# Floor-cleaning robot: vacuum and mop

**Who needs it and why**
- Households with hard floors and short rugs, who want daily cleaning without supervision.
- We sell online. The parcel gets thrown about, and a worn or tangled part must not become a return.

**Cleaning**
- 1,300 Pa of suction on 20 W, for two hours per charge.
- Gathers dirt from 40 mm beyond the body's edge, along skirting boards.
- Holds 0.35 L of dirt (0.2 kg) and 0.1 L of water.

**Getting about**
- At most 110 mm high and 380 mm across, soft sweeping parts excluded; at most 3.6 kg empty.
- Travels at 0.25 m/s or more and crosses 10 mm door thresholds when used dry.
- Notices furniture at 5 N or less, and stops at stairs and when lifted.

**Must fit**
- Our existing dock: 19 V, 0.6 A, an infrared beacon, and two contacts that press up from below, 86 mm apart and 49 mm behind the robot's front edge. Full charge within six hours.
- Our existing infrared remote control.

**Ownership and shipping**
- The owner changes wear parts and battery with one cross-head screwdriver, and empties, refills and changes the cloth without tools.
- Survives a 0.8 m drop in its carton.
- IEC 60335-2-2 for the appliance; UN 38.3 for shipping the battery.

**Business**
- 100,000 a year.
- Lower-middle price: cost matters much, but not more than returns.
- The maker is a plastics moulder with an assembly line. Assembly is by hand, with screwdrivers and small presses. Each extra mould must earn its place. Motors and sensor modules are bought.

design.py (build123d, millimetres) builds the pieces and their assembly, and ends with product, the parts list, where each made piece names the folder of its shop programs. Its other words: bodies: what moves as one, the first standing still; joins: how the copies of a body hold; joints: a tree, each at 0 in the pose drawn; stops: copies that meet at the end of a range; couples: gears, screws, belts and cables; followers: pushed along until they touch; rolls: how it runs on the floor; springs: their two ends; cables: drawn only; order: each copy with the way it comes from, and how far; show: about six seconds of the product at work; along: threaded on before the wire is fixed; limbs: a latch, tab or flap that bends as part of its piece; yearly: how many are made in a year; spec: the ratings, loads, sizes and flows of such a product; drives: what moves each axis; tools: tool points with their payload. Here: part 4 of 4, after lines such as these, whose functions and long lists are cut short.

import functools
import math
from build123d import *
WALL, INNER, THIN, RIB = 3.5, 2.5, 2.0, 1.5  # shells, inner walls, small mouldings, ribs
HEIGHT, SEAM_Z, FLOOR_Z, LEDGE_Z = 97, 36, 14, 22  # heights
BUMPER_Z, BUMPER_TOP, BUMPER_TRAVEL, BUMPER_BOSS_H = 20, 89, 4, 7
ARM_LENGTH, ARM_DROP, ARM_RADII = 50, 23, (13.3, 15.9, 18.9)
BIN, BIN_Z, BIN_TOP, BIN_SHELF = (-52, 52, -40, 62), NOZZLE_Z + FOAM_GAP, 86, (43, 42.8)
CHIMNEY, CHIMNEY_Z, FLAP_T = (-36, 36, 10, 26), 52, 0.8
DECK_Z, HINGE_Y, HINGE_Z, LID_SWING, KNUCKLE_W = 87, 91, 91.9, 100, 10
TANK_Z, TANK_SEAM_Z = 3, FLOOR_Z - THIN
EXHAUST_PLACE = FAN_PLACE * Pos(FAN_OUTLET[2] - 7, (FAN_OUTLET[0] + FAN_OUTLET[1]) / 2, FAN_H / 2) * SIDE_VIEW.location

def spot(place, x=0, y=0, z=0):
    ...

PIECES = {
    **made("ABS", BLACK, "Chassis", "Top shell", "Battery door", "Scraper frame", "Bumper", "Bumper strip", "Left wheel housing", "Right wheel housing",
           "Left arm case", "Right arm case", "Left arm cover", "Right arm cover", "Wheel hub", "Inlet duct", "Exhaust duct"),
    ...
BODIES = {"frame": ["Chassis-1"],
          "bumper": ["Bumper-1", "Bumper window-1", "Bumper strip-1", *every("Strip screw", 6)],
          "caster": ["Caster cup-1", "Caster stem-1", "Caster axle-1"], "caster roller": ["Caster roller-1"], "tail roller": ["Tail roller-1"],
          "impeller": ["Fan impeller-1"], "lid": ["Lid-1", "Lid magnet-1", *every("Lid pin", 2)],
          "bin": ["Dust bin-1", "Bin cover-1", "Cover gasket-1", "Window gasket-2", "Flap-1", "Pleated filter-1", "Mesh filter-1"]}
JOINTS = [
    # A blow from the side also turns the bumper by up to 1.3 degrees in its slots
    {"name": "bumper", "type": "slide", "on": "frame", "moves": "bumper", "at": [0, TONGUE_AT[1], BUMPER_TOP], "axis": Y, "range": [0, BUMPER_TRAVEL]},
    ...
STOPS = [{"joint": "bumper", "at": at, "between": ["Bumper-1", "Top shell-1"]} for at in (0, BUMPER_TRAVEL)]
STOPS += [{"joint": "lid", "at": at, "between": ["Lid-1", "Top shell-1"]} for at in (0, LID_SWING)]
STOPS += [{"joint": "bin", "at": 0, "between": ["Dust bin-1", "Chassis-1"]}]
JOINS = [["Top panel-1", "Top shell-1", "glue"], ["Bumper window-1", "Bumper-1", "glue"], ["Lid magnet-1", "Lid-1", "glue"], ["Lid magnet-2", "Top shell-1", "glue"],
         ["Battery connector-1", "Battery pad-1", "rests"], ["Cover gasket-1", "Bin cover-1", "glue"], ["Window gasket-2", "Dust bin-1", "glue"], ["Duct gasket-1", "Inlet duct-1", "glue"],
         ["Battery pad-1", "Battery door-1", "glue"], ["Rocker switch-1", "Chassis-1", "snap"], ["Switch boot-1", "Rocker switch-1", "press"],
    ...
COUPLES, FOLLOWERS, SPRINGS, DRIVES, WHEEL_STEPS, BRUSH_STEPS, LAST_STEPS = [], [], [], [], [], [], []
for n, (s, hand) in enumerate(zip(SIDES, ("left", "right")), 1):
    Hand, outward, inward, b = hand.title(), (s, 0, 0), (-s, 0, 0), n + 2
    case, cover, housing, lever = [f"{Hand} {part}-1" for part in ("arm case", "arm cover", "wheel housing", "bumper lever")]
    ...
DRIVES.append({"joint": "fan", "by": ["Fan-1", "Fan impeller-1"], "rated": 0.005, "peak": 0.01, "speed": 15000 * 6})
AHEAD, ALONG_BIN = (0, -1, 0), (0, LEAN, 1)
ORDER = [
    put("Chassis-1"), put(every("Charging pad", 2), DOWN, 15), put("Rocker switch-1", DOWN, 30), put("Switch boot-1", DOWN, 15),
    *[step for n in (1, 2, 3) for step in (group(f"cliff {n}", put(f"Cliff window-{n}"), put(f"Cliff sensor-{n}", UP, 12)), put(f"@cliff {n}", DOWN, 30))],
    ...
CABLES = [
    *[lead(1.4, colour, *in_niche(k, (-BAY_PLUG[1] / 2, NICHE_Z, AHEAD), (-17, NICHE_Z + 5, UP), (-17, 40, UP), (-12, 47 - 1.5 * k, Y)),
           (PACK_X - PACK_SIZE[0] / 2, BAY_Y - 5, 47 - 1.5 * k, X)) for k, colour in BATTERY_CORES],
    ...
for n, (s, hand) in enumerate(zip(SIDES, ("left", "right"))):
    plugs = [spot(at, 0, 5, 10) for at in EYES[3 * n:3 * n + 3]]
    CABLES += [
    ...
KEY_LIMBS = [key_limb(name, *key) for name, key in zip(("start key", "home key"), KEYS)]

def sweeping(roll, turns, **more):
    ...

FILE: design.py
product = {
    "name": "Robot vacuum with mop", "yearly": 100000, "pieces": PIECES, "bodies": BODIES, "joins": JOINS, "joints": JOINTS, "stops": STOPS,
    "couples": COUPLES, "followers": FOLLOWERS, "springs": SPRINGS, "drives": DRIVES, "cables": CABLES, "order": ORDER,
    "rolls": {"along": AHEAD, "wheels": [["left wheel", "Tyre-1"], ["right wheel", "Tyre-2"], ["caster roller", "Caster roller-1"], ["tail roller", "Tail roller-1"]]},
    "limbs": [{"name": "flap", "of": "Flap-1", "box": [[CHIMNEY[0] - 2, CHIMNEY[2] - 2, -1], [CHIMNEY[1] + 2, CHIMNEY[3] + 1, 1]],
               "at": [0, CHIMNEY[3] + 1, CHIMNEY_Z + FLAP_T], "axis": [-1, 0, 0], "range": [0, 50]}, *KEY_LIMBS],
    "tools": [{"on": "Dust bin-1", "at": [0, 0, BIN_Z + THIN], "payload_kg": 0.2}, {"on": "Tank base-1", "at": [0, 90, TANK_Z + THIN], "payload_kg": 0.1}],
    "show": [{"move": sweeping(40, 1, flap=40, **{"caster swivel": 180}), "seconds": 0.7},
             {"move": sweeping(400, 5), "seconds": 1.8, "steady": True},
             {"move": sweeping(400 + BUMPER_TRAVEL, 6, bumper=BUMPER_TRAVEL), "seconds": 0.4},
             {"move": sweeping(250, 9 + 1 / 6, bumper=0, flap=0, **{"caster swivel": 360}), "seconds": 1.1},
             {"move": {"left suspension": ARM_DROP, "right suspension": ARM_DROP}, "seconds": 0.5},
             {"move": {"left suspension": 0, "right suspension": 0}, "seconds": 0.4},
             {"move": {"lid": LID_SWING}, "seconds": 0.7}, {"move": {"bin": 70}, "seconds": 0.7}],
    "spec": {"size": [None, None, HEIGHT], "grams": 3200, "volts": 14.4, "watts": 20, "run_hours": 2,
             "flows": [{"of": "air", "bar": 0.013, "in": [0, 18, FLOOR_Z + 3], "out": spot(EXHAUST_PLACE, z=30), "open": {"flap": 50}}]},  # the 0.013 bar are suction
}
